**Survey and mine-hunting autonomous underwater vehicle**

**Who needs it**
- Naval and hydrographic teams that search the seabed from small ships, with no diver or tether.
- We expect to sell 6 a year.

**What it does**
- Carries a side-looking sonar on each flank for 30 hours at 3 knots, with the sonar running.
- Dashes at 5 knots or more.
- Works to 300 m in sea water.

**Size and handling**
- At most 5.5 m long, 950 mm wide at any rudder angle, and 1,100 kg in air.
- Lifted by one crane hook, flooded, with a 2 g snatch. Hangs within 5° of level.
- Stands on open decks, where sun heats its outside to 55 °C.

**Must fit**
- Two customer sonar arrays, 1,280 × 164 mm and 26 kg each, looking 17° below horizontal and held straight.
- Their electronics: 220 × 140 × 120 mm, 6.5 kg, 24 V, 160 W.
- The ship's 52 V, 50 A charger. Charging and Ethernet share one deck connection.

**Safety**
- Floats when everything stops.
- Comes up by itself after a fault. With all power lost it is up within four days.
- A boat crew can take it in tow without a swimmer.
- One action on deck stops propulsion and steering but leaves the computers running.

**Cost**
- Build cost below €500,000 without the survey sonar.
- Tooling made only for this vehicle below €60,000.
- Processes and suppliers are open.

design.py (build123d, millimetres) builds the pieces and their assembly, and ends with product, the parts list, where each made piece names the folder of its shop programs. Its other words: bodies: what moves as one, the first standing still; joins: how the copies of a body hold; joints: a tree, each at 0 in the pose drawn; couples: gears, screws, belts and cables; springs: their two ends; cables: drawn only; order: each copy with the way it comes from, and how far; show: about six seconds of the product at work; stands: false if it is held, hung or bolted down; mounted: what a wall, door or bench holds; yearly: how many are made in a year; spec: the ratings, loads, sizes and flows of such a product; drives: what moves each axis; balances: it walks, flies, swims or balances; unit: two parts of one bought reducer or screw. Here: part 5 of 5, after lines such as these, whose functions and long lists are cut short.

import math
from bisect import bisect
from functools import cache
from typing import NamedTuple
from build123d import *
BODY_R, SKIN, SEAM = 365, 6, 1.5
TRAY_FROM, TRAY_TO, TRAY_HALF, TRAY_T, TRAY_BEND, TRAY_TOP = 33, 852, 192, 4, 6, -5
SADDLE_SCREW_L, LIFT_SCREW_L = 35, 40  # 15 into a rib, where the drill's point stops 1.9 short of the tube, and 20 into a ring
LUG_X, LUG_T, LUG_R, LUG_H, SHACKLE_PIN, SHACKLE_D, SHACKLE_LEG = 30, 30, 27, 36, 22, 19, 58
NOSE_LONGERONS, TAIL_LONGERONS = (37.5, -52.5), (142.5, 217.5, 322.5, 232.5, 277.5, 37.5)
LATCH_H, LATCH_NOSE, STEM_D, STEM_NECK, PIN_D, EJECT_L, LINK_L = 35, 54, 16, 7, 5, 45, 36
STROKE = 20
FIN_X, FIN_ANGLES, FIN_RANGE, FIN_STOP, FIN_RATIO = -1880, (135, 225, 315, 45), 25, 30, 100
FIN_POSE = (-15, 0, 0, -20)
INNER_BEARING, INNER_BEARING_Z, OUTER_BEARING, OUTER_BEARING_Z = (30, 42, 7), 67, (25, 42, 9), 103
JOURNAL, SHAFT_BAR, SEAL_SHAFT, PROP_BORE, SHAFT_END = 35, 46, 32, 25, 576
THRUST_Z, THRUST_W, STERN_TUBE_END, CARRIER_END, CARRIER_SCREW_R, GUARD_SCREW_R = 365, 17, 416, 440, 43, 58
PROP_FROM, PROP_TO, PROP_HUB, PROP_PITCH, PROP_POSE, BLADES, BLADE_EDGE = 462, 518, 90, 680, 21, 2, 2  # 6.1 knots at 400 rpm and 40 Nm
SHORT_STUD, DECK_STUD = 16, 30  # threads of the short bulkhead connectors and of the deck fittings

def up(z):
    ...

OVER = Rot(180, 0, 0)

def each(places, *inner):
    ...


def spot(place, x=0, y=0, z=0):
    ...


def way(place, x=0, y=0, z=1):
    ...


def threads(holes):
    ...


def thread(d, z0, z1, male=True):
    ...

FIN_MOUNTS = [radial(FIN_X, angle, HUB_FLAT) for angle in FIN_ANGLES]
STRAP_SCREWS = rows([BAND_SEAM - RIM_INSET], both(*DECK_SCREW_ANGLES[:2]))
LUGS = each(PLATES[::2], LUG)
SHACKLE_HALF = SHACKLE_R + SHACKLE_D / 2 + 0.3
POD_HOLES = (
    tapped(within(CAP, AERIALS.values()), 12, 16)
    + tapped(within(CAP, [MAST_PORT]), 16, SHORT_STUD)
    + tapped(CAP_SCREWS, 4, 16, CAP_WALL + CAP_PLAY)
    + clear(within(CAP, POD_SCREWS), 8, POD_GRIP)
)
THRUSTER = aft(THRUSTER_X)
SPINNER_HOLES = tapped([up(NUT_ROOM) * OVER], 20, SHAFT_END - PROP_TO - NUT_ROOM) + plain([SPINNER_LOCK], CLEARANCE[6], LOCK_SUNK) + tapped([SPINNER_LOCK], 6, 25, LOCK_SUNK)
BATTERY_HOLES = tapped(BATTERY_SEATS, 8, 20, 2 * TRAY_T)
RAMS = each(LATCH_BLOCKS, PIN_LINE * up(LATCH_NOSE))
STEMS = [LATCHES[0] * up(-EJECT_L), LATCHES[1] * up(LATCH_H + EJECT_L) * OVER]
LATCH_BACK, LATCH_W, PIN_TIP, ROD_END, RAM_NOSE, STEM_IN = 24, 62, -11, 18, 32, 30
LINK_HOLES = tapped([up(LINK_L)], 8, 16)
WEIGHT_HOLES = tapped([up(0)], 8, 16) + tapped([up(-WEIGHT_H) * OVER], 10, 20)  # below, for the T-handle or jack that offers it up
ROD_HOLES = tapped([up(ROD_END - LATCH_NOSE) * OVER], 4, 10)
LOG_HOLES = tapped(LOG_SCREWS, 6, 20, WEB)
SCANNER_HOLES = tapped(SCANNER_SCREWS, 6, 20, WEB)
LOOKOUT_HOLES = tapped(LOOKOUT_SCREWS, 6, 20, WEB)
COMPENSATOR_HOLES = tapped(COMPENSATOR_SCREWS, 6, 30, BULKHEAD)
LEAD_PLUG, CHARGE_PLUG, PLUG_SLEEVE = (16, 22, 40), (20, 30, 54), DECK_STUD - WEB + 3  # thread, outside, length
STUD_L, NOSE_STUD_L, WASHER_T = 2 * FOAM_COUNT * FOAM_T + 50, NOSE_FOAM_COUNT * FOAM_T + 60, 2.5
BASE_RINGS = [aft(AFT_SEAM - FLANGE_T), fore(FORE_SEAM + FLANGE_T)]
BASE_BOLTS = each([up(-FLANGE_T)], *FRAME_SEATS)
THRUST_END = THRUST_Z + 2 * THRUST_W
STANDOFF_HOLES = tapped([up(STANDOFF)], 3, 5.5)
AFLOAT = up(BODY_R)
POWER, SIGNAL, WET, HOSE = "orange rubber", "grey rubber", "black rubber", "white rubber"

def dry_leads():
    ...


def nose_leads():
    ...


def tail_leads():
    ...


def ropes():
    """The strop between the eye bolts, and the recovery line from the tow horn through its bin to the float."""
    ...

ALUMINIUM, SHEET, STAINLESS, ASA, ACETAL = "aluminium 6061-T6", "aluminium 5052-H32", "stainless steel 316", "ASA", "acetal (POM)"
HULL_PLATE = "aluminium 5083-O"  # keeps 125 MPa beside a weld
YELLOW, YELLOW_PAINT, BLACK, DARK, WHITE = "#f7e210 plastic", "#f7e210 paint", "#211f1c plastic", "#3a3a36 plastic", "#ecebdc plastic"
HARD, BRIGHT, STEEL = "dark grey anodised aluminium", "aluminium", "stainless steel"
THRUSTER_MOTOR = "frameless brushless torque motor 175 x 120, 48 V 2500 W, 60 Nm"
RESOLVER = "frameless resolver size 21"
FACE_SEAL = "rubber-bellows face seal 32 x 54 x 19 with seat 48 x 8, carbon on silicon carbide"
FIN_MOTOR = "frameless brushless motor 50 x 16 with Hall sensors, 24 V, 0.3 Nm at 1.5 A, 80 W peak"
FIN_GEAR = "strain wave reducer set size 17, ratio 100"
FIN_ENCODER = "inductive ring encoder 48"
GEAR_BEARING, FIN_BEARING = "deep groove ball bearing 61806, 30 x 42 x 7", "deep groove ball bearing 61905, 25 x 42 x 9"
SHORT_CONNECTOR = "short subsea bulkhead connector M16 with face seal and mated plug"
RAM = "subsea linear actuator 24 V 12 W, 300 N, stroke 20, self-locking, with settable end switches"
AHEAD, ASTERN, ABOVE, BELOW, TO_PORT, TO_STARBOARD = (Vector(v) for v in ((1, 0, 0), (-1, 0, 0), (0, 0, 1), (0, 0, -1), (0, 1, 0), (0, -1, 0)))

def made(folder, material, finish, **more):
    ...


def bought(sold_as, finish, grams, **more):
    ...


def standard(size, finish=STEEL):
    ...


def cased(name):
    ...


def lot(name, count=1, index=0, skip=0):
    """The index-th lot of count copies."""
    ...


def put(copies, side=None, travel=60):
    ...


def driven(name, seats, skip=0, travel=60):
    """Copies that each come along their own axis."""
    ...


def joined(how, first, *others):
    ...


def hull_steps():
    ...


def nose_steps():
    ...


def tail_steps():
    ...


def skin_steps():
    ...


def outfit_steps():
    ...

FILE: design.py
def joins():
    found = []
    for k, n in enumerate((1, 2)):  # MIG welds in aluminium, TIG in stainless
        found += joined("weld", f"Hull tube-{n}", f"Spigot ring-{n}", f"Socket ring-{n + 1}", *lot("Hull rib", 2, k), *lot("Bearer", 2, k))
        found += [[rail, bearer, "weld"] for rail in lot("Battery rail", 2, k) for bearer in lot("Bearer", 2, k)]
        found += joined("weld", f"Hull dome-{n}", ("Socket ring-1", "Spigot ring-3")[k], f"Connector plate-{n}")
        found += joined("weld", f"Battery tray-{n}", *lot("Tray guide", 2, k))
        found += joined("weld", f"Deck plate-{n}", f"Shackle lug-{n}", f"Shackle rest-{n}")
        found += joined("glue", ("Port fairing-1", "Starboard fairing-1")[k], *lot("Fairing spacer", 2, k))
    found += joined("weld", "Hull tube-1", "Lift rib-1") + [[f"Socket ring-{n}", f"Joint dowel-{n}", "press"] for n in (1, 2, 3)]
    found += joined("weld", "Bail plate-1", "Lifting bail-1") + joined("weld", "Canister-1", "Canister foot-1", "Canister lid-1")
    found += joined("weld", "Base ring-2", "Modem deck-1", "Belly deck-1") + joined("weld", "Nose ring-1", "Modem deck-1", "Belly deck-1", "Log deck-1")
    found += joined("weld", "Nose bulkhead-1", "Log deck-1", "Bow deck-1") + joined("weld", "Bow deck-1", "Upper bow rib-1", "Lower bow rib-1", "Line bin-1")
    found += joined("weld", "Mast deck-1", "Base ring-1", "Tail ring-1") + joined("weld", "Tow horn-1", "Nose bulkhead-1", "Bow deck-1")
    for name, bow_rib in (("Nose longeron", "Upper bow rib-1"), ("Chin longeron", "Lower bow rib-1")):
        found += [[copy, frame, "weld"] for copy in lot(name, 2) for frame in ("Base ring-2", "Nose ring-1", "Nose bulkhead-1", bow_rib)]
    found += [[copy, frame, "weld"] for copy in lot("Tail longeron", len(TAIL_LONGERONS)) for frame in ("Base ring-1", "Tail ring-1", "Tail bulkhead-1")]
    for n, (upper, lower) in ((1, (6, 3)), (2, (1, 2))):
        found += joined("weld", f"Nose web-{n}", f"Nose longeron-{n}", f"Chin longeron-{n}", "Base ring-2", "Nose ring-1")
        found += joined("weld", f"Tail web-{n}", f"Tail longeron-{upper}", f"Tail longeron-{lower}", "Base ring-1", "Tail ring-1")
    for k, n in enumerate((1, 2, 3, 4)):
        found += joined("press", f"Actuator housing-{n}", f"Stop pin-{n}", f"Fin bush-{n}", f"Gear bearing outer-{n}", f"Fin bearing outer-{n}")
        found += joined("press", f"Fin shaft-{n}", f"Gear bearing inner-{n}", f"Fin bearing inner-{n}") + joined("press", f"Rotor shaft-{n}", *lot("Rotor bearing inner", 2, k))
        found += joined("press", f"Bearing plate-{n}", f"Rotor bearing outer-{2 * k + 2}", f"Wire sleeve-{n}")
        found += joined("glue", f"Rotor shaft-{n}", f"Fin rotor-{n}", f"Wave generator-{n}") + joined("glue", f"Actuator can-{n}", f"Fin stator-{n}")
        found += joined("glue", f"Actuator housing-{n}", f"Encoder stator-{n}") + joined("glue", f"Fin shaft-{n}", f"Encoder rotor-{n}")
        found += joined("glue", f"Wire guard-{n}", f"Fin stator-{n}", *lot("Actuator plug", 2, k))
    found += joined("press", "Bumper-1", *lot("Bumper plug", 2)) + joined("press", "Mast deck-1", "Mast bush-1")
    found += joined("glue", "Joint band-1", "Band strap-1") + joined("glue", "Spigot ring-3", "Seam strip-1")
    found += joined("press", "Band strap-1", *lot("Strap insert", len(STRAP_SCREWS)))
    found += joined("press", "Propeller shaft-1", "Floating bearing inner-1", *lot("Thrust bearing inner", 2), "Seal head-1") + joined("glue", "Propeller shaft-1", "Resolver rotor-1")
    found += joined("press", "Seal carrier-1", "Seal seat-1") + joined("press", "Motor cover-1", "Floating bearing outer-1") + joined("glue", "Motor cover-1", "Resolver stator-1")
    found += joined("glue", "Motor case-1", "Thruster stator-1") + joined("glue", "Rotor carrier-1", "Thruster rotor-1")
    return found + joined("press", "Float lid-1", "Float insert-1") + joined("glue", "Float lid-1", "Float core-1") + joined("glue", "Chine bead-1", "Aft chin-1", "Fore chin-1")


def bodies():
    found = {
        "hull": ["Hull tube-1"],
        "propeller": lot("Thrust bearing inner", 2) + lot("Propeller anode screw", 2) + [
            f"{name}-1" for name in (
                "Propeller shaft", "Rotor key", "Rotor carrier", "Rotor spacer", "Thruster rotor", "Floating bearing inner", "Resolver rotor", "Lock nut",
                "Seal head", "Thrust ring", "Propeller key", "Propeller", "Propeller anode", "Propeller washer", "Propeller nut", "Spinner", "Spinner screw",
            )
        ],
        "weight pin": ["Release rod-1", "Latch pin-1"],
        "float pin": ["Release rod-2", "Latch pin-2"],
        "weight": ["Drop weight-1", "Corrodible link-1", "Release stem-1"],
        "float": ["Float lid-1", "Float core-1", "Float insert-1", "Float stem-1"],
        **{f"shackle {n}": [f"Shackle bow-{n}", f"Shackle pin-{n}"] for n in (1, 2)},
    }
    for k in range(4):
        counts = {"Fin shaft": 1, "Fin": 1, "Fin dog": 4, "Fin bolt": 4, "Flexspline": 1, "Flexspline screw": 6, "Encoder rotor": 1, "Shaft O-ring": 2, "Circlip": 1}
        counts |= {"Gear bearing inner": 1, "Fin bearing inner": 1}
        found[f"fin {k + 1}"] = [copy for name, count in counts.items() for copy in lot(name, count, k)]
        found[f"fin rotor {k + 1}"] = lot("Rotor shaft", 1, k) + lot("Fin rotor", 1, k) + lot("Wave generator", 1, k) + lot("Rotor bearing inner", 2, k)
    return found


def joint(name, kind, place, **more):
    return {"name": name, "type": kind, "on": "hull", "moves": name, "at": spot(AFLOAT * place), "axis": way(place), **more}


def steer(pitch, yaw, turns):
    """Fin angles for the X tail, with the propeller running."""
    angles = (pitch + yaw, pitch - yaw, -pitch - yaw, yaw - pitch)
    return {"propeller": 360 * turns, **{f"fin {k + 1}": angle - pose for k, (angle, pose) in enumerate(zip(angles, FIN_POSE))}}


product = {
    "name": "A27-M autonomous underwater vehicle",
    "yearly": 6,
    # Screws in metal threads and both stems are set with threadlocker, the stop pins with retaining compound. The screws of the fin gears run in oil and are class 12.9.
    # Threads and the seats under bolt heads and anodes are masked from the anodising, so that the bolts bond hull, saddle, beams, frames and drives to the anodes.
    "pieces": {
        "Hull tube": made("hull_tube", HULL_PLATE, HARD),
        "Hull rib": made("hull_rib", ALUMINIUM, HARD),
        "Lift rib": made("lift_rib", ALUMINIUM, HARD),
        "Spigot ring": made("spigot_ring", ALUMINIUM, HARD),
        "Socket ring": made("socket_ring", ALUMINIUM, HARD),
        "Hull dome": made("hull_dome", HULL_PLATE, HARD),
        "Connector plate": made("connector_plate", ALUMINIUM, HARD),
        "Hull O-ring": {"bought": "ORING 570x7", "material": "rubber NBR", "finish": WET},
        "Joint bolt": standard("ISO4762 M8x40"),
        "Joint dowel": bought("ISO 2338 dowel pin 8 m6 x 24, A4", STEEL, 9, material=STAINLESS),
        "Hull anode": bought("zinc disc anode 40 x 20", "zinc", 155),
        "Bearer": made("bearer", ALUMINIUM, HARD),
        "Battery rail": made("battery_rail", ALUMINIUM, HARD),
        "Battery tray": made("battery_tray", SHEET, BRIGHT),
        "Tray guide": made("tray_guide", ALUMINIUM, BRIGHT),
        "Tray stud": bought("DIN 923 shoulder screw M8, shoulder 10 x 5", STEEL, 13, material=STAINLESS, threads=thread(8, -TRAY_T, -TRAY_T - 11)),
        "Electronics rack": made("electronics_rack", SHEET, BRIGHT),
        "Tray screw": standard("ISO4762 M8x20"),
        "Battery module": bought("lithium-ion battery module 52 V 3400 Wh with protection board (BMS), thermistors and CAN", "blue paint", 27000, threads=threads(BATTERY_HOLES)),
        "Battery screw": standard("ISO4762 M8x20"),
        "Thruster drive": cased("Thruster drive"),
        "Contactor": cased("Contactor"),
        "Branch fuses": cased("Branch fuses"),
        "Fuse box": cased("Fuse box"),
        "Converter": cased("Converter"),
        "Breaker unit": cased("Breaker unit"),
        "Computer": cased("Computer"),
        "Inertial unit": cased("Inertial unit"),
        "Sonar electronics": cased("Sonar electronics"),
        "Reserve battery": cased("Reserve battery"),
        "Network switch": cased("Network switch"),
        "Unit screw": standard("ISO4762 M5x12"),
        "Fin driver board": made("fin_driver_board", "FR4", "green plastic"),
        "Safety board": made("safety_board", "FR4", "green plastic"),
        "Standoff": bought("hexagon spacer M3 x 10, male to female", "brass", 2, threads=thread(3, 0, -5) + threads(STANDOFF_HOLES)),
        "Board screw": standard("ISO4762 M3x6"),
        "Grommet": bought("rubber grommet 36 for a 44 hole", WET, 8, material="rubber EPDM"),
        "Loom post": made("loom_post", ALUMINIUM, BRIGHT),
        "Fan plate": made("fan_plate", ALUMINIUM, BRIGHT),
        "Fan": bought("fan 120 x 38, 24 V 6 W, 200 m3/h", BLACK, 300),
        "Fan screw": standard("ISO4762 M4x50"),
        "Leak probe": bought("leak probe with M6 stud", BLACK, 25, threads=thread(6, 0, -10)),
        "Wet connector": bought("subsea bulkhead connector M16, 12 x 5 A, with face seal and a keyed plug on each side", BLACK, 140, threads=thread(16, 0, -31)),
        "Power connector": bought("subsea bulkhead connector M20, 3 x 60 A and 110 A peak, with face seal and a keyed plug on each side", BLACK, 280, threads=thread(20, 0, -31)),
        "Charge connector": bought("hybrid subsea bulkhead connector M20, 2 x 60 A and Ethernet, with face seal and a keyed plug on each side", BLACK, 280, threads=thread(20, 0, -31)),
        "Motor connector": bought("short subsea bulkhead connector M20, 3 x 60 A and 110 A peak, with face seal and mated plug", BLACK, 250, threads=thread(20, 0, -SHORT_STUD)),
        "Resolver connector": bought(SHORT_CONNECTOR, BLACK, 120, threads=thread(16, 0, -SHORT_STUD)),
        "Relief valve": bought("titanium pressure relief valve M16 with face seal", STEEL, 70, threads=thread(16, 0, -31)),
        "Vacuum port": bought("titanium vacuum port M20 with face seal and cap", STEEL, 110, threads=thread(20, 0, -31)),
        "Depth sensor": bought("pressure sensor 40 bar M20 with face seal", STEEL, 170, threads=thread(20, 0, -31)),
        "Saddle bar": made("saddle_bar", ALUMINIUM, HARD),
        # When 1600 kg of flooded vehicle are snatched at 2 g, no screw under the bail takes more than 8 kN; A4-70 yields at 21
        "Saddle screw": standard(f"ISO10642 M10x{SADDLE_SCREW_L}"),
        "Lift screw": standard(f"ISO10642 M10x{LIFT_SCREW_L}"),
        "Deck plate": made("deck_plate", STAINLESS, STEEL),
        "Bail plate": made("bail_plate", STAINLESS, STEEL),
        "Lifting bail": made("lifting_bail", STAINLESS, STEEL),
        "Shackle lug": made("shackle_lug", STAINLESS, STEEL),
        "Shackle rest": made("shackle_rest", STAINLESS, STEEL),
        "Plate bolt": standard("ISO4017 M10x55"),
        "Shackle bow": bought("stainless D shackle 19, bow", STEEL, 700, material=STAINLESS, threads=thread(SHACKLE_PIN, -LUG_T / 2 - 1, -SHACKLE_HALF, male=False)),
        "Shackle pin": bought("stainless D shackle 19, screw pin", STEEL, 260, material=STAINLESS, threads=thread(SHACKLE_PIN, -LUG_T / 2 - 1, -SHACKLE_HALF)),
        "Beam shim": made("beam_shim", SHEET, BRIGHT),
        "Array beam": made("array_beam", ALUMINIUM, HARD),
        "Beam screw": standard("ISO10642 M8x30"),
        "Sonar array": bought("synthetic aperture sonar array 1280 x 164", "#26281f plastic", 26000),
        "Array screw": standard("ISO4762 M6x40", BLACK),
        "Port fairing": made("port_fairing", ASA, YELLOW),
        "Starboard fairing": made("starboard_fairing", ASA, YELLOW),
        "Fairing spacer": made("fairing_spacer", ASA, YELLOW),
        "Fairing screw": bought("wafer-head screw M6 x 20 with locking patch", YELLOW_PAINT, 6, material=STAINLESS, threads=thread(6, 0, -20)),
        "Ramp screw": standard("ISO10642 M5x50"),
        "Base ring": made("base_ring", ALUMINIUM, HARD),
        "Frame bolt": standard("ISO4762 M8x25"),
        "Nose longeron": made("nose_longeron", ALUMINIUM, HARD),
        "Chin longeron": made("chin_longeron", ALUMINIUM, HARD),
        "Tow horn": made("tow_horn", ALUMINIUM, HARD),
        "Line bin": made("line_bin", ALUMINIUM, HARD),
        "Tail longeron": made("tail_longeron", ALUMINIUM, HARD),
        "Nose web": made("nose_web", ALUMINIUM, HARD),
        "Tail web": made("tail_web", ALUMINIUM, HARD),
        "Nose ring": made("nose_ring", ALUMINIUM, HARD),
        "Nose bulkhead": made("nose_bulkhead", ALUMINIUM, HARD),
        "Upper bow rib": made("upper_bow_rib", ALUMINIUM, HARD),
        "Lower bow rib": made("lower_bow_rib", ALUMINIUM, HARD),
        "Tail ring": made("tail_ring", ALUMINIUM, HARD),
        "Tail bulkhead": made("tail_bulkhead", ALUMINIUM, HARD),
        "Modem deck": made("modem_deck", ALUMINIUM, HARD),
        "Belly deck": made("belly_deck", ALUMINIUM, HARD),
        "Log deck": made("log_deck", ALUMINIUM, HARD),
        "Bow deck": made("bow_deck", ALUMINIUM, HARD),
        "Mast deck": made("mast_deck", ALUMINIUM, HARD),
        "Foam block": made("foam_block", "foam", DARK),
        "Deep foam block": made("deep_foam_block", "foam", DARK),
        "Foam stud": standard(f"ROD M10x{STUD_L}"),
        "Nose stud": standard(f"ROD M10x{NOSE_STUD_L}"),
        "Foam washer": bought("ISO 7093 large washer M10", STEEL, 12, material=STAINLESS),
        "Foam nut": standard("ISO7040 M10"),
        "Nose grommet": bought("rubber grommet 50 for a 58 hole in 20 plate", WET, 22, material="rubber EPDM"),
        "Tail grommet": bought("rubber grommet 50 for a 58 hole in 12 plate", WET, 16, material="rubber EPDM"),
        "Mast bush": bought("slit rubber strain-relief bush 6 for a 24 hole", WET, 6, material="rubber EPDM"),
        "Trim weight": made("trim_weight", STAINLESS, STEEL),
        "Nose trim bolt": standard("ISO4762 M10x140"),
        "Tail trim bolt": standard("ISO4762 M10x35"),
        "Anode": bought("zinc disc anode 60 x 20", "zinc", 370),
        "Anode screw": standard("ISO4762 M8x30"),
        "Acoustic modem": bought("acoustic modem 24 V 20 W", BLACK, 2600),
        "Modem collar": made("modem_collar", ALUMINIUM, BRIGHT),
        "Collar screw": standard("ISO4762 M5x40"),
        "Guard": made("guard", STAINLESS, STEEL),
        "Guard screw": standard("ISO4762 M5x20"),
        "Doppler log": bought("Doppler velocity log 24 V 8 W", BLACK, 3500, threads=threads(LOG_HOLES)),
        "Obstacle sonar": bought("scanning obstacle sonar 24 V 5 W", BLACK, 900, threads=threads(SCANNER_HOLES)),
        "Sensor screw": standard("ISO4762 M6x20"),
        "Forward sonar": bought("forward-looking multibeam sonar 24 V 25 W", BLACK, 4500, threads=threads(LOOKOUT_HOLES)),
        "Bulkhead screw": standard("ISO4762 M6x30"),
        "Water probe": bought("conductivity and temperature probe 24 V 1 W", BLACK, 250, threads=thread(10, 0, -14)),
        "Pinger": bought("self-contained locator pinger 37.5 kHz, water-activated", BLACK, 190, threads=thread(10, 0, -12)),
        "Compensator": bought("spring-loaded oil compensator 0.5 l with four self-closing ports", DARK, 1700, threads=threads(COMPENSATOR_HOLES)),
        "Enable plug": bought("subsea enable switch plug with M16 feed-through socket", BLACK, 150, threads=thread(16, 0, -DECK_STUD)),
        "Main switch": bought("subsea rotary switch M16, 60 V 5 A, with wet contacts in its stud", BLACK, 90, threads=thread(16, 0, -DECK_STUD)),
        "Deck socket": bought("subsea feed-through charging socket M20, 2 x 60 A and Ethernet, with sealing cap", BLACK, 200, threads=thread(20, 0, -DECK_STUD)),
        "Lead plug": bought("moulded keyed subsea plug, 2 x 5 A, with M16 locking sleeve", BLACK, 25, threads=thread(16, 0, PLUG_SLEEVE, male=False)),
        "Charge plug": bought("moulded keyed subsea plug, 2 x 60 A and Ethernet, with M20 locking sleeve", BLACK, 70, threads=thread(20, 0, PLUG_SLEEVE, male=False)),
        "Canister": made("canister", STAINLESS, STEEL),
        "Canister foot": made("canister_foot", STAINLESS, STEEL),
        "Canister lid": made("canister_lid", STAINLESS, STEEL),
        "Canister screw": standard("ISO4762 M6x16"),
        "Latch block": made("latch_block", ACETAL, BLACK),
        "Weight latch screw": standard("ISO4762 M5x40"),
        "Float latch screw": standard("ISO4762 M5x45"),
        "Release actuator": bought(RAM, BLACK, 260, threads=thread(16, 0, -RAM_NOSE)),
        "Release rod": bought(RAM, STEEL, 40, threads=threads(ROD_HOLES)),
        "Latch pin": made("latch_pin", "phosphor bronze", "bronze", threads=thread(4, ROD_END + 2, ROD_END + 9)),
        "Release stem": made("release_stem", STAINLESS, STEEL, threads=thread(8, -3, -16)),
        "Corrodible link": bought("magnesium galvanic timed release link M8, parts after 72 h in sea water", "zinc", 12, threads=thread(8, 0, -16) + threads(LINK_HOLES)),
        "Float stem": made("float_stem", STAINLESS, STEEL, threads=thread(8, -3, -16)),
        "Eject spring": made("eject_spring", "stainless steel 304", STEEL),
        "Drop weight": made("drop_weight", "mild steel S235", YELLOW_PAINT, threads=threads(WEIGHT_HOLES)),
        "Float lid": made("float_lid", "PA12", "#9a9c98 paint"),
        "Float core": made("float_core", "foam", DARK),
        "Float insert": bought("knurled stainless heat-set insert M8 x 16", STEEL, 6, material=STAINLESS, threads=thread(8, 0, 16, male=False)),
        "Belly skin": made("belly_skin", ASA, YELLOW),
        "Port flank skin": made("port_flank_skin", ASA, BLACK),
        "Starboard flank skin": made("starboard_flank_skin", ASA, BLACK),
        "Top skin": made("top_skin", ASA, YELLOW),
        "Joint band": made("joint_band", ASA, YELLOW),
        "Band strap": made("band_strap", ASA, YELLOW),
        "Strap insert": bought("knurled stainless heat-set insert M6 x 6", STEEL, 1, material=STAINLESS, threads=thread(6, -SKIN, -2 * SKIN, male=False)),
        "Seam strip": bought("yellow self-adhesive EPDM strip 20 x 6", YELLOW, 150, material="rubber EPDM"),
        "Aft chin": made("aft_chin", ASA, YELLOW),
        "Fore chin": made("fore_chin", ASA, YELLOW),
        "Port nose panel": made("port_nose_panel", ASA, BLACK),
        "Starboard nose panel": made("starboard_nose_panel", ASA, BLACK),
        "Fore deck": made("fore_deck", ASA, YELLOW, inside=DARK),
        "Nose hood": made("nose_hood", ASA, YELLOW),
        "Nose cap": made("nose_cap", ASA, YELLOW),
        "Upper tail half": made("upper_tail_half", ASA, YELLOW),
        "Lower tail half": made("lower_tail_half", ASA, YELLOW),
        "Skin screw": standard("ISO10642 M6x16", YELLOW_PAINT),

        "Slip screw": bought("wafer-head screw M6 x 16 with locking patch", YELLOW_PAINT, 6, material=STAINLESS, threads=thread(6, 0, -16)),
        "Panel screw": bought("wafer-head screw M6 x 16 with locking patch", BLACK, 6, material=STAINLESS, threads=thread(6, 0, -16)),
        "Chine bead": bought("white EPDM sealing cord 13", WHITE, 450, material="rubber EPDM"),
        "Rub block": made("rub_block", ACETAL, WHITE),
        "Rub strip": made("rub_strip", ACETAL, WHITE),
        "Strip screw": standard("ISO10642 M5x35"),
        "Bumper": made("bumper", STAINLESS, STEEL),
        "Bumper plug": bought("ribbed tube plug 22 with a flooding hole", BLACK, 4, material="LDPE"),
        "Bumper screw": standard("ISO10642 M5x40"),
        "Eye spacer": made("eye_spacer", STAINLESS, STEEL),
        "Eye bolt": bought("long-shank eye bolt M8 x 30", STEEL, 60, material=STAINLESS, threads=thread(8, 0, -30)),
        "Deck eye": bought("stainless deck eye with M5 stud", STEEL, 33, material=STAINLESS, threads=thread(5, 0, -14)),
        "Deck eye nut": standard("ISO7040 M5"),
        "Mast foot": made("mast_foot", ALUMINIUM, BRIGHT),
        "Fore post": made("fore_post", ALUMINIUM, BRIGHT),
        "Aft post": made("aft_post", ALUMINIUM, BRIGHT),
        "Post screw": standard("ISO10642 M8x30"),
        "Foot screw": standard("ISO4762 M8x25"),
        "Mast plate": made("mast_plate", SHEET, YELLOW_PAINT),
        "Mast screw": standard("ISO4762 M5x12"),
        "Radio head": bought("potted radio, network and satellite transceiver 24 V 12 W, with a self-contained 72 h locator beacon and strobe driver", "#9a9c98 plastic", 2400, threads=threads(POD_HOLES)),
        "Head screw": standard("ISO4762 M8x45"),
        "Mast cap": made("mast_cap", "PA12", YELLOW_PAINT),
        "Cap screw": standard("ISO10642 M4x16", YELLOW_PAINT),
        "Mast connector": bought(SHORT_CONNECTOR, BLACK, 120, threads=thread(16, 0, -SHORT_STUD)),
        "Aerial O-ring": {"bought": "ORING 14x1.5", "material": "rubber EPDM", "finish": WET},
        "Radio aerial": bought("pressure-proof UHF whip aerial with coaxial M12 stud", BLACK, 160, threads=thread(12, 0, -16)),
        "Network aerial": bought("pressure-proof wireless network aerial with coaxial M12 stud", BLACK, 100, threads=thread(12, 0, -16)),
        "Satellite aerial": bought("pressure-proof GNSS and Iridium aerial with coaxial M12 stud", WHITE, 200, threads=thread(12, 0, -16)),
        "Strobe": bought("pressure-proof strobe 1 W with coaxial M12 stud", WHITE, 30, threads=thread(12, 0, -16)),
        "Beacon": bought("pressure-proof patch aerial for the locator beacon with coaxial M12 stud", WHITE, 30, threads=thread(12, 0, -16)),
        "Tail hub": made("tail_hub", ALUMINIUM, HARD),
        "Hub bolt": standard("ISO4762 M8x35"),
        "Actuator housing": made("actuator_housing", ALUMINIUM, HARD),
        "Actuator can": made("actuator_can", ALUMINIUM, HARD),
        "Bearing plate": made("bearing_plate", ALUMINIUM, BRIGHT),
        "Wire guard": made("wire_guard", "PA12", WHITE),
        "Actuator plug": bought("keyed and latched miniature plug with socket, 8 contacts of 4 A, oil-proof", BLACK, 1),
        "Rotor shaft": made("rotor_shaft", STAINLESS, STEEL),
        "Fin shaft": made("fin_shaft", STAINLESS, STEEL),
        "Fin bush": made("fin_bush", ACETAL, WHITE),
        "Gear bearing inner": bought(GEAR_BEARING, STEEL, 10),
        "Gear bearing outer": bought(GEAR_BEARING, STEEL, 16),
        "Fin bearing inner": bought(FIN_BEARING, STEEL, 15),
        "Fin bearing outer": bought(FIN_BEARING, STEEL, 28),
        "Fin stator": bought(FIN_MOTOR, "copper", 110),
        "Fin rotor": bought(FIN_MOTOR, STEEL, 36),
        "Circular spline": bought(FIN_GEAR, STEEL, 63),
        "Flexspline": bought(FIN_GEAR, STEEL, 45),
        "Wave generator": bought(FIN_GEAR, STEEL, 50),
        "Rotor bearing inner": {"bought": "BEARING 688"},
        "Rotor bearing outer": {"bought": "BEARING 688"},
        "Encoder stator": bought(FIN_ENCODER, "green plastic", 12),
        "Encoder rotor": bought(FIN_ENCODER, "green plastic", 4),
        "Shaft O-ring": {"bought": "ORING 20x3", "material": "rubber NBR", "finish": WET},
        "Can O-ring": {"bought": "ORING 56.5x2", "material": "rubber NBR", "finish": WET},
        "Circlip": bought("DIN 471 circlip 25", STEEL, 2, flexible=True, material="stainless spring steel 301"),
        "Stop pin": bought("ISO 2338 dowel pin 8 m6 x 18, A4", STEEL, 7, material=STAINLESS),
        "Wire sleeve": bought("FKM cable sleeving 2.5 x 3.5", WET, 1, material="rubber FKM"),
        "Flexspline screw": {"bought": "ISO4762 M5x12"},
        "Spline screw": {"bought": "ISO4762 M3x20"},
        "Can screw": standard("ISO4762 M4x45"),
        "Actuator bolt": standard("ISO4762 M5x20"),
        "Gland": {"bought": "GLAND M12"},
        "Oil nipple": bought("push-in hose fitting M6 with seal", STEEL, 8, threads=thread(6, 0, -8)),
        "Bleed screw": bought("countersunk sealing screw M5 x 8 with an O-ring under its head", STEEL, 2, material=STAINLESS, threads=thread(5, -3.1, -8)),
        "Fin": made("fin", "HDPE", BLACK),
        "Fin dog": made("fin_dog", STAINLESS, STEEL),
        "Fin bolt": standard("ISO10642 M6x20", BLACK),
        "Fin stub": made("fin_stub", "PA12", "light grey paint"),
        "Stub screw": standard("TAPPING 2.9x13"),
        "Motor cover": made("motor_cover", ALUMINIUM, HARD),
        "Motor case": made("motor_case", ALUMINIUM, HARD),
        "Stern tube": made("stern_tube", ALUMINIUM, HARD),
        "Seal carrier": made("seal_carrier", ALUMINIUM, HARD),
        "Propeller shaft": made("propeller_shaft", STAINLESS, STEEL, threads=thread(20, PROP_TO - 1, SHAFT_END) + thread(JOURNAL, THRUST_END, THRUST_END + 10)),
        "Rotor carrier": made("rotor_carrier", ALUMINIUM, BRIGHT),
        "Rotor spacer": made("rotor_spacer", ALUMINIUM, BRIGHT),
        "Thruster stator": bought(THRUSTER_MOTOR, "copper", 9000),
        "Thruster rotor": bought(THRUSTER_MOTOR, STEEL, 3700),
        "Rotor key": bought("DIN 6885 parallel key 10 x 8 x 56", STEEL, 34, material=STAINLESS),
        "Propeller key": bought("DIN 6885 parallel key 8 x 7 x 40", STEEL, 17, material=STAINLESS),
        "Floating bearing inner": bought("cylindrical roller bearing NU1007 C3, 35 x 62 x 14", STEEL, 55),
        "Floating bearing outer": bought("cylindrical roller bearing NU1007 C3, 35 x 62 x 14", STEEL, 100),
        "Bearing circlip": bought("DIN 472 circlip 62 x 2", STEEL, 11, flexible=True, material="spring steel"),
        "Thrust bearing inner": bought("angular contact ball bearing 7207, 35 x 72 x 17", STEEL, 100),
        "Thrust bearing outer": bought("angular contact ball bearing 7207, 35 x 72 x 17", STEEL, 180),
        "Lock nut": bought("lock nut KMK 7, M35 x 1.5, with locking insert", STEEL, 65, threads=thread(JOURNAL, 0, 9, male=False)),
        "Resolver stator": bought(RESOLVER, "copper", 120),
        "Resolver rotor": bought(RESOLVER, STEEL, 55),
        "Seal seat": bought(FACE_SEAL, BLACK, 25),
        "Seal head": bought(FACE_SEAL, STEEL, 45),
        "Case O-ring": {"bought": "ORING 170x3", "material": "rubber NBR", "finish": WET},
        "Carrier O-ring": {"bought": "ORING 68.5x2", "material": "rubber NBR", "finish": WET},
        "Cover screw": standard("ISO4762 M6x30"),
        "Stern screw": standard("ISO4762 M6x25"),
        "Carrier screw": standard("ISO4762 M5x35"),
        "Thruster bolt": standard("ISO4762 M8x30"),
        "Rope guard": made("rope_guard", ACETAL, YELLOW),
        "Rope guard screw": standard("ISO10642 M5x40"),
        "Thrust ring": made("thrust_ring", STAINLESS, STEEL),
        "Propeller": made("propeller", "aluminium A356", "#6e6352 paint"),
        "Propeller anode": bought("zinc ring anode 53 x 88 x 8", "zinc", 210),
        "Propeller anode screw": standard("ISO10642 M4x16"),
        "Propeller washer": standard("ISO7089 M20"),
        "Propeller nut": standard("ISO10511 M20x1.5"),
        "Spinner": made("spinner", ALUMINIUM, HARD, threads=threads(SPINNER_HOLES)),
        "Spinner screw": standard("ISO4026 M6x20"),
    },
    "bodies": bodies(),
    "joins": joins(),
    "joints": [
        joint("propeller", "hinge", THRUSTER * up(THRUST_Z + THRUST_W) * OVER),  # right-handed: a positive turn drives ahead
        *[joint(f"fin {k + 1}", "hinge", FIN_MOUNTS[k] * up(INNER_BEARING_Z), range=[-FIN_RANGE - pose, FIN_RANGE - pose]) for k, pose in enumerate(FIN_POSE)],
        *[joint(f"fin rotor {k + 1}", "hinge", mount) for k, mount in enumerate(FIN_MOUNTS)],
        joint("weight pin", "slide", RAMS[0], range=[0, STROKE]),
        joint("float pin", "slide", RAMS[1], range=[0, STROKE]),
        joint("weight", "slide", STEMS[0] * OVER, range=[0, 210], comes_out=True, after={"weight pin": STROKE}, holds_by=["Latch pin-1", "Release stem-1"]),
        joint("float", "slide", STEMS[1] * OVER, range=[0, 210], comes_out=True, after={"float pin": STROKE}, holds_by=["Latch pin-2", "Float stem-1"]),
        *[joint(f"shackle {k + 1}", "hinge", lug, slack=True) for k, lug in enumerate(LUGS)],
    ],
    "couples": [
        {"follows": f"fin rotor {n}", "drive": f"fin {n}", "ratio": -FIN_RATIO, "between": [f"Wave generator-{n}", f"Flexspline-{n}"], "unit": True} for n in (1, 2, 3, 4)
    ],
    "springs": [
        {"copy": f"Eject spring-{k + 1}", "from": ["hull", spot(AFLOAT * STEMS[k], z=EJECT_L)], "to": [body, spot(AFLOAT * STEMS[k])]} for k, body in enumerate(("weight", "float"))
    ],
    "drives": [
        {"joint": "propeller", "by": ["Thruster stator-1", "Thruster rotor-1"], "rated": 60, "peak": 110, "speed": 2400, "brake": False},
        *[{"joint": f"fin {n}", "by": [f"Fin stator-{n}", f"Fin rotor-{n}"], "rated": 20, "peak": 50, "speed": 30, "brake": False} for n in (1, 2, 3, 4)],
        # The releases have no brake but a self-locking screw
        {"joint": "weight pin", "by": ["Release actuator-1", "Release rod-1"], "rated": 300, "peak": 300, "speed": 12, "brake": True},
        {"joint": "float pin", "by": ["Release actuator-2", "Release rod-2"], "rated": 300, "peak": 300, "speed": 12, "brake": True},
    ],
    # 52 V bus, 120 A peak: eight modules (25 A fuses, 4 mm2), two fuse boxes (25 mm2), branch fuses.
    # Charging, 50 A: deck socket, hybrid connector in the aft dome, aft fuse box (10 mm2), and from there 25 A to the fore box (6 mm2).
    # Its 100 A branch feeds the thruster drive through the contactor (25 mm2); its 20 A branch feeds the converter (4 mm2), ahead of the contactor.
    # 24 V, 33 A (10 mm2): converter, breaker unit; it feeds computers and fans, switch, inertial unit, sonar electronics, fin drivers (J1), safety board (J1) and the reserve's charger.
    # 24 V emergency rail, 2 A, on the safety board: fed through diodes by the main 24 V (J1) and, by a dry lead, by the reserve battery (J2).
    # It feeds the controller, both releases (J3, J4: short-proof bridges, 1 A each), and strobe and locator beacon (J8, own 0.25 A fuse).
    # The main switch only starts the converter. The board then latches the reserve on, and lets it go only when it is switched off outside a dive.
    # In a dive, a leak, the mission timer, or the loss of the main supply or of the enable loop drops the weight. With all power lost, its corrodible link parts.
    # The pinger, and beacon and strobe in the radio head, also have cells of their own, and outlive a flooded hull.
    # Each module's monitor reports by a CAN pair in its lead, through its fuse box, to the computer on its rack.
    # Thruster, 55 A and 100 A peak: thruster drive, aft dome's centre connector, stator. The resolver returns by its own connector. No brake.
    # Fin motors, 1.5 A and 3.6 A peak each: fin driver (J2), aft dome, gland, plugs on the wire guard. Hall sensors and output encoder return in the same wet cable (J3).
    # Arrays go to the sonar electronics, the Doppler log to the inertial unit; modem, water probe, depth sensor and both bow sonars to the
    # payload computer; the mast to the vehicle computer. Each takes its 24 V in the same cable. Both leak probes go to the safety board (J7).
    # Each cable holds both poles, but for the pairs of single cores. Ties bind the looms to their posts and the wet cables to each other; they aren't drawn
    # Stop: the enable plug on deck (J6, own 0.25 A fuse on the main 24 V) lies in series with the contactor's coil (J5). Pulling it cuts the thruster and the fins
    # (auxiliary contact to the breaker unit's inhibit), and leaves computers and mast running. Outside a dive the controller then keeps both releases asleep.
    "cables": dry_leads() + nose_leads() + tail_leads() + ropes(),
    "order": [
        *hull_steps(),
        nose_steps(), put("@nose", AHEAD, 400), *driven("Frame bolt", each(BASE_RINGS[1:], *BASE_BOLTS), len(BASE_BOLTS)),
        tail_steps(), put("@tail", ASTERN, 400), *driven("Frame bolt", each(BASE_RINGS[:1], *BASE_BOLTS)),
        *skin_steps(),
        *outfit_steps(),
    ],
    "show": [
        {"move": steer(FIN_RANGE, 0, 2), "seconds": 1.2, "steady": True},
        {"move": steer(-FIN_RANGE, 0, 5), "seconds": 1.7, "steady": True},
        {"move": steer(0, FIN_RANGE, 8), "seconds": 1.7, "steady": True},
        {"move": {**steer(0, 0, 10), "weight pin": STROKE, "float pin": STROKE}, "seconds": 1.2, "steady": True},
        {"move": {"weight": 65, "float": 65}, "seconds": 0.8},
    ],
    "balances": True,
    "stands": False,
    "mounted": ["Lifting bail-1"],
    "spec": {"grams": 900000, "volts": 52, "run_hours": 30, "size": [4900, None, None]},
}
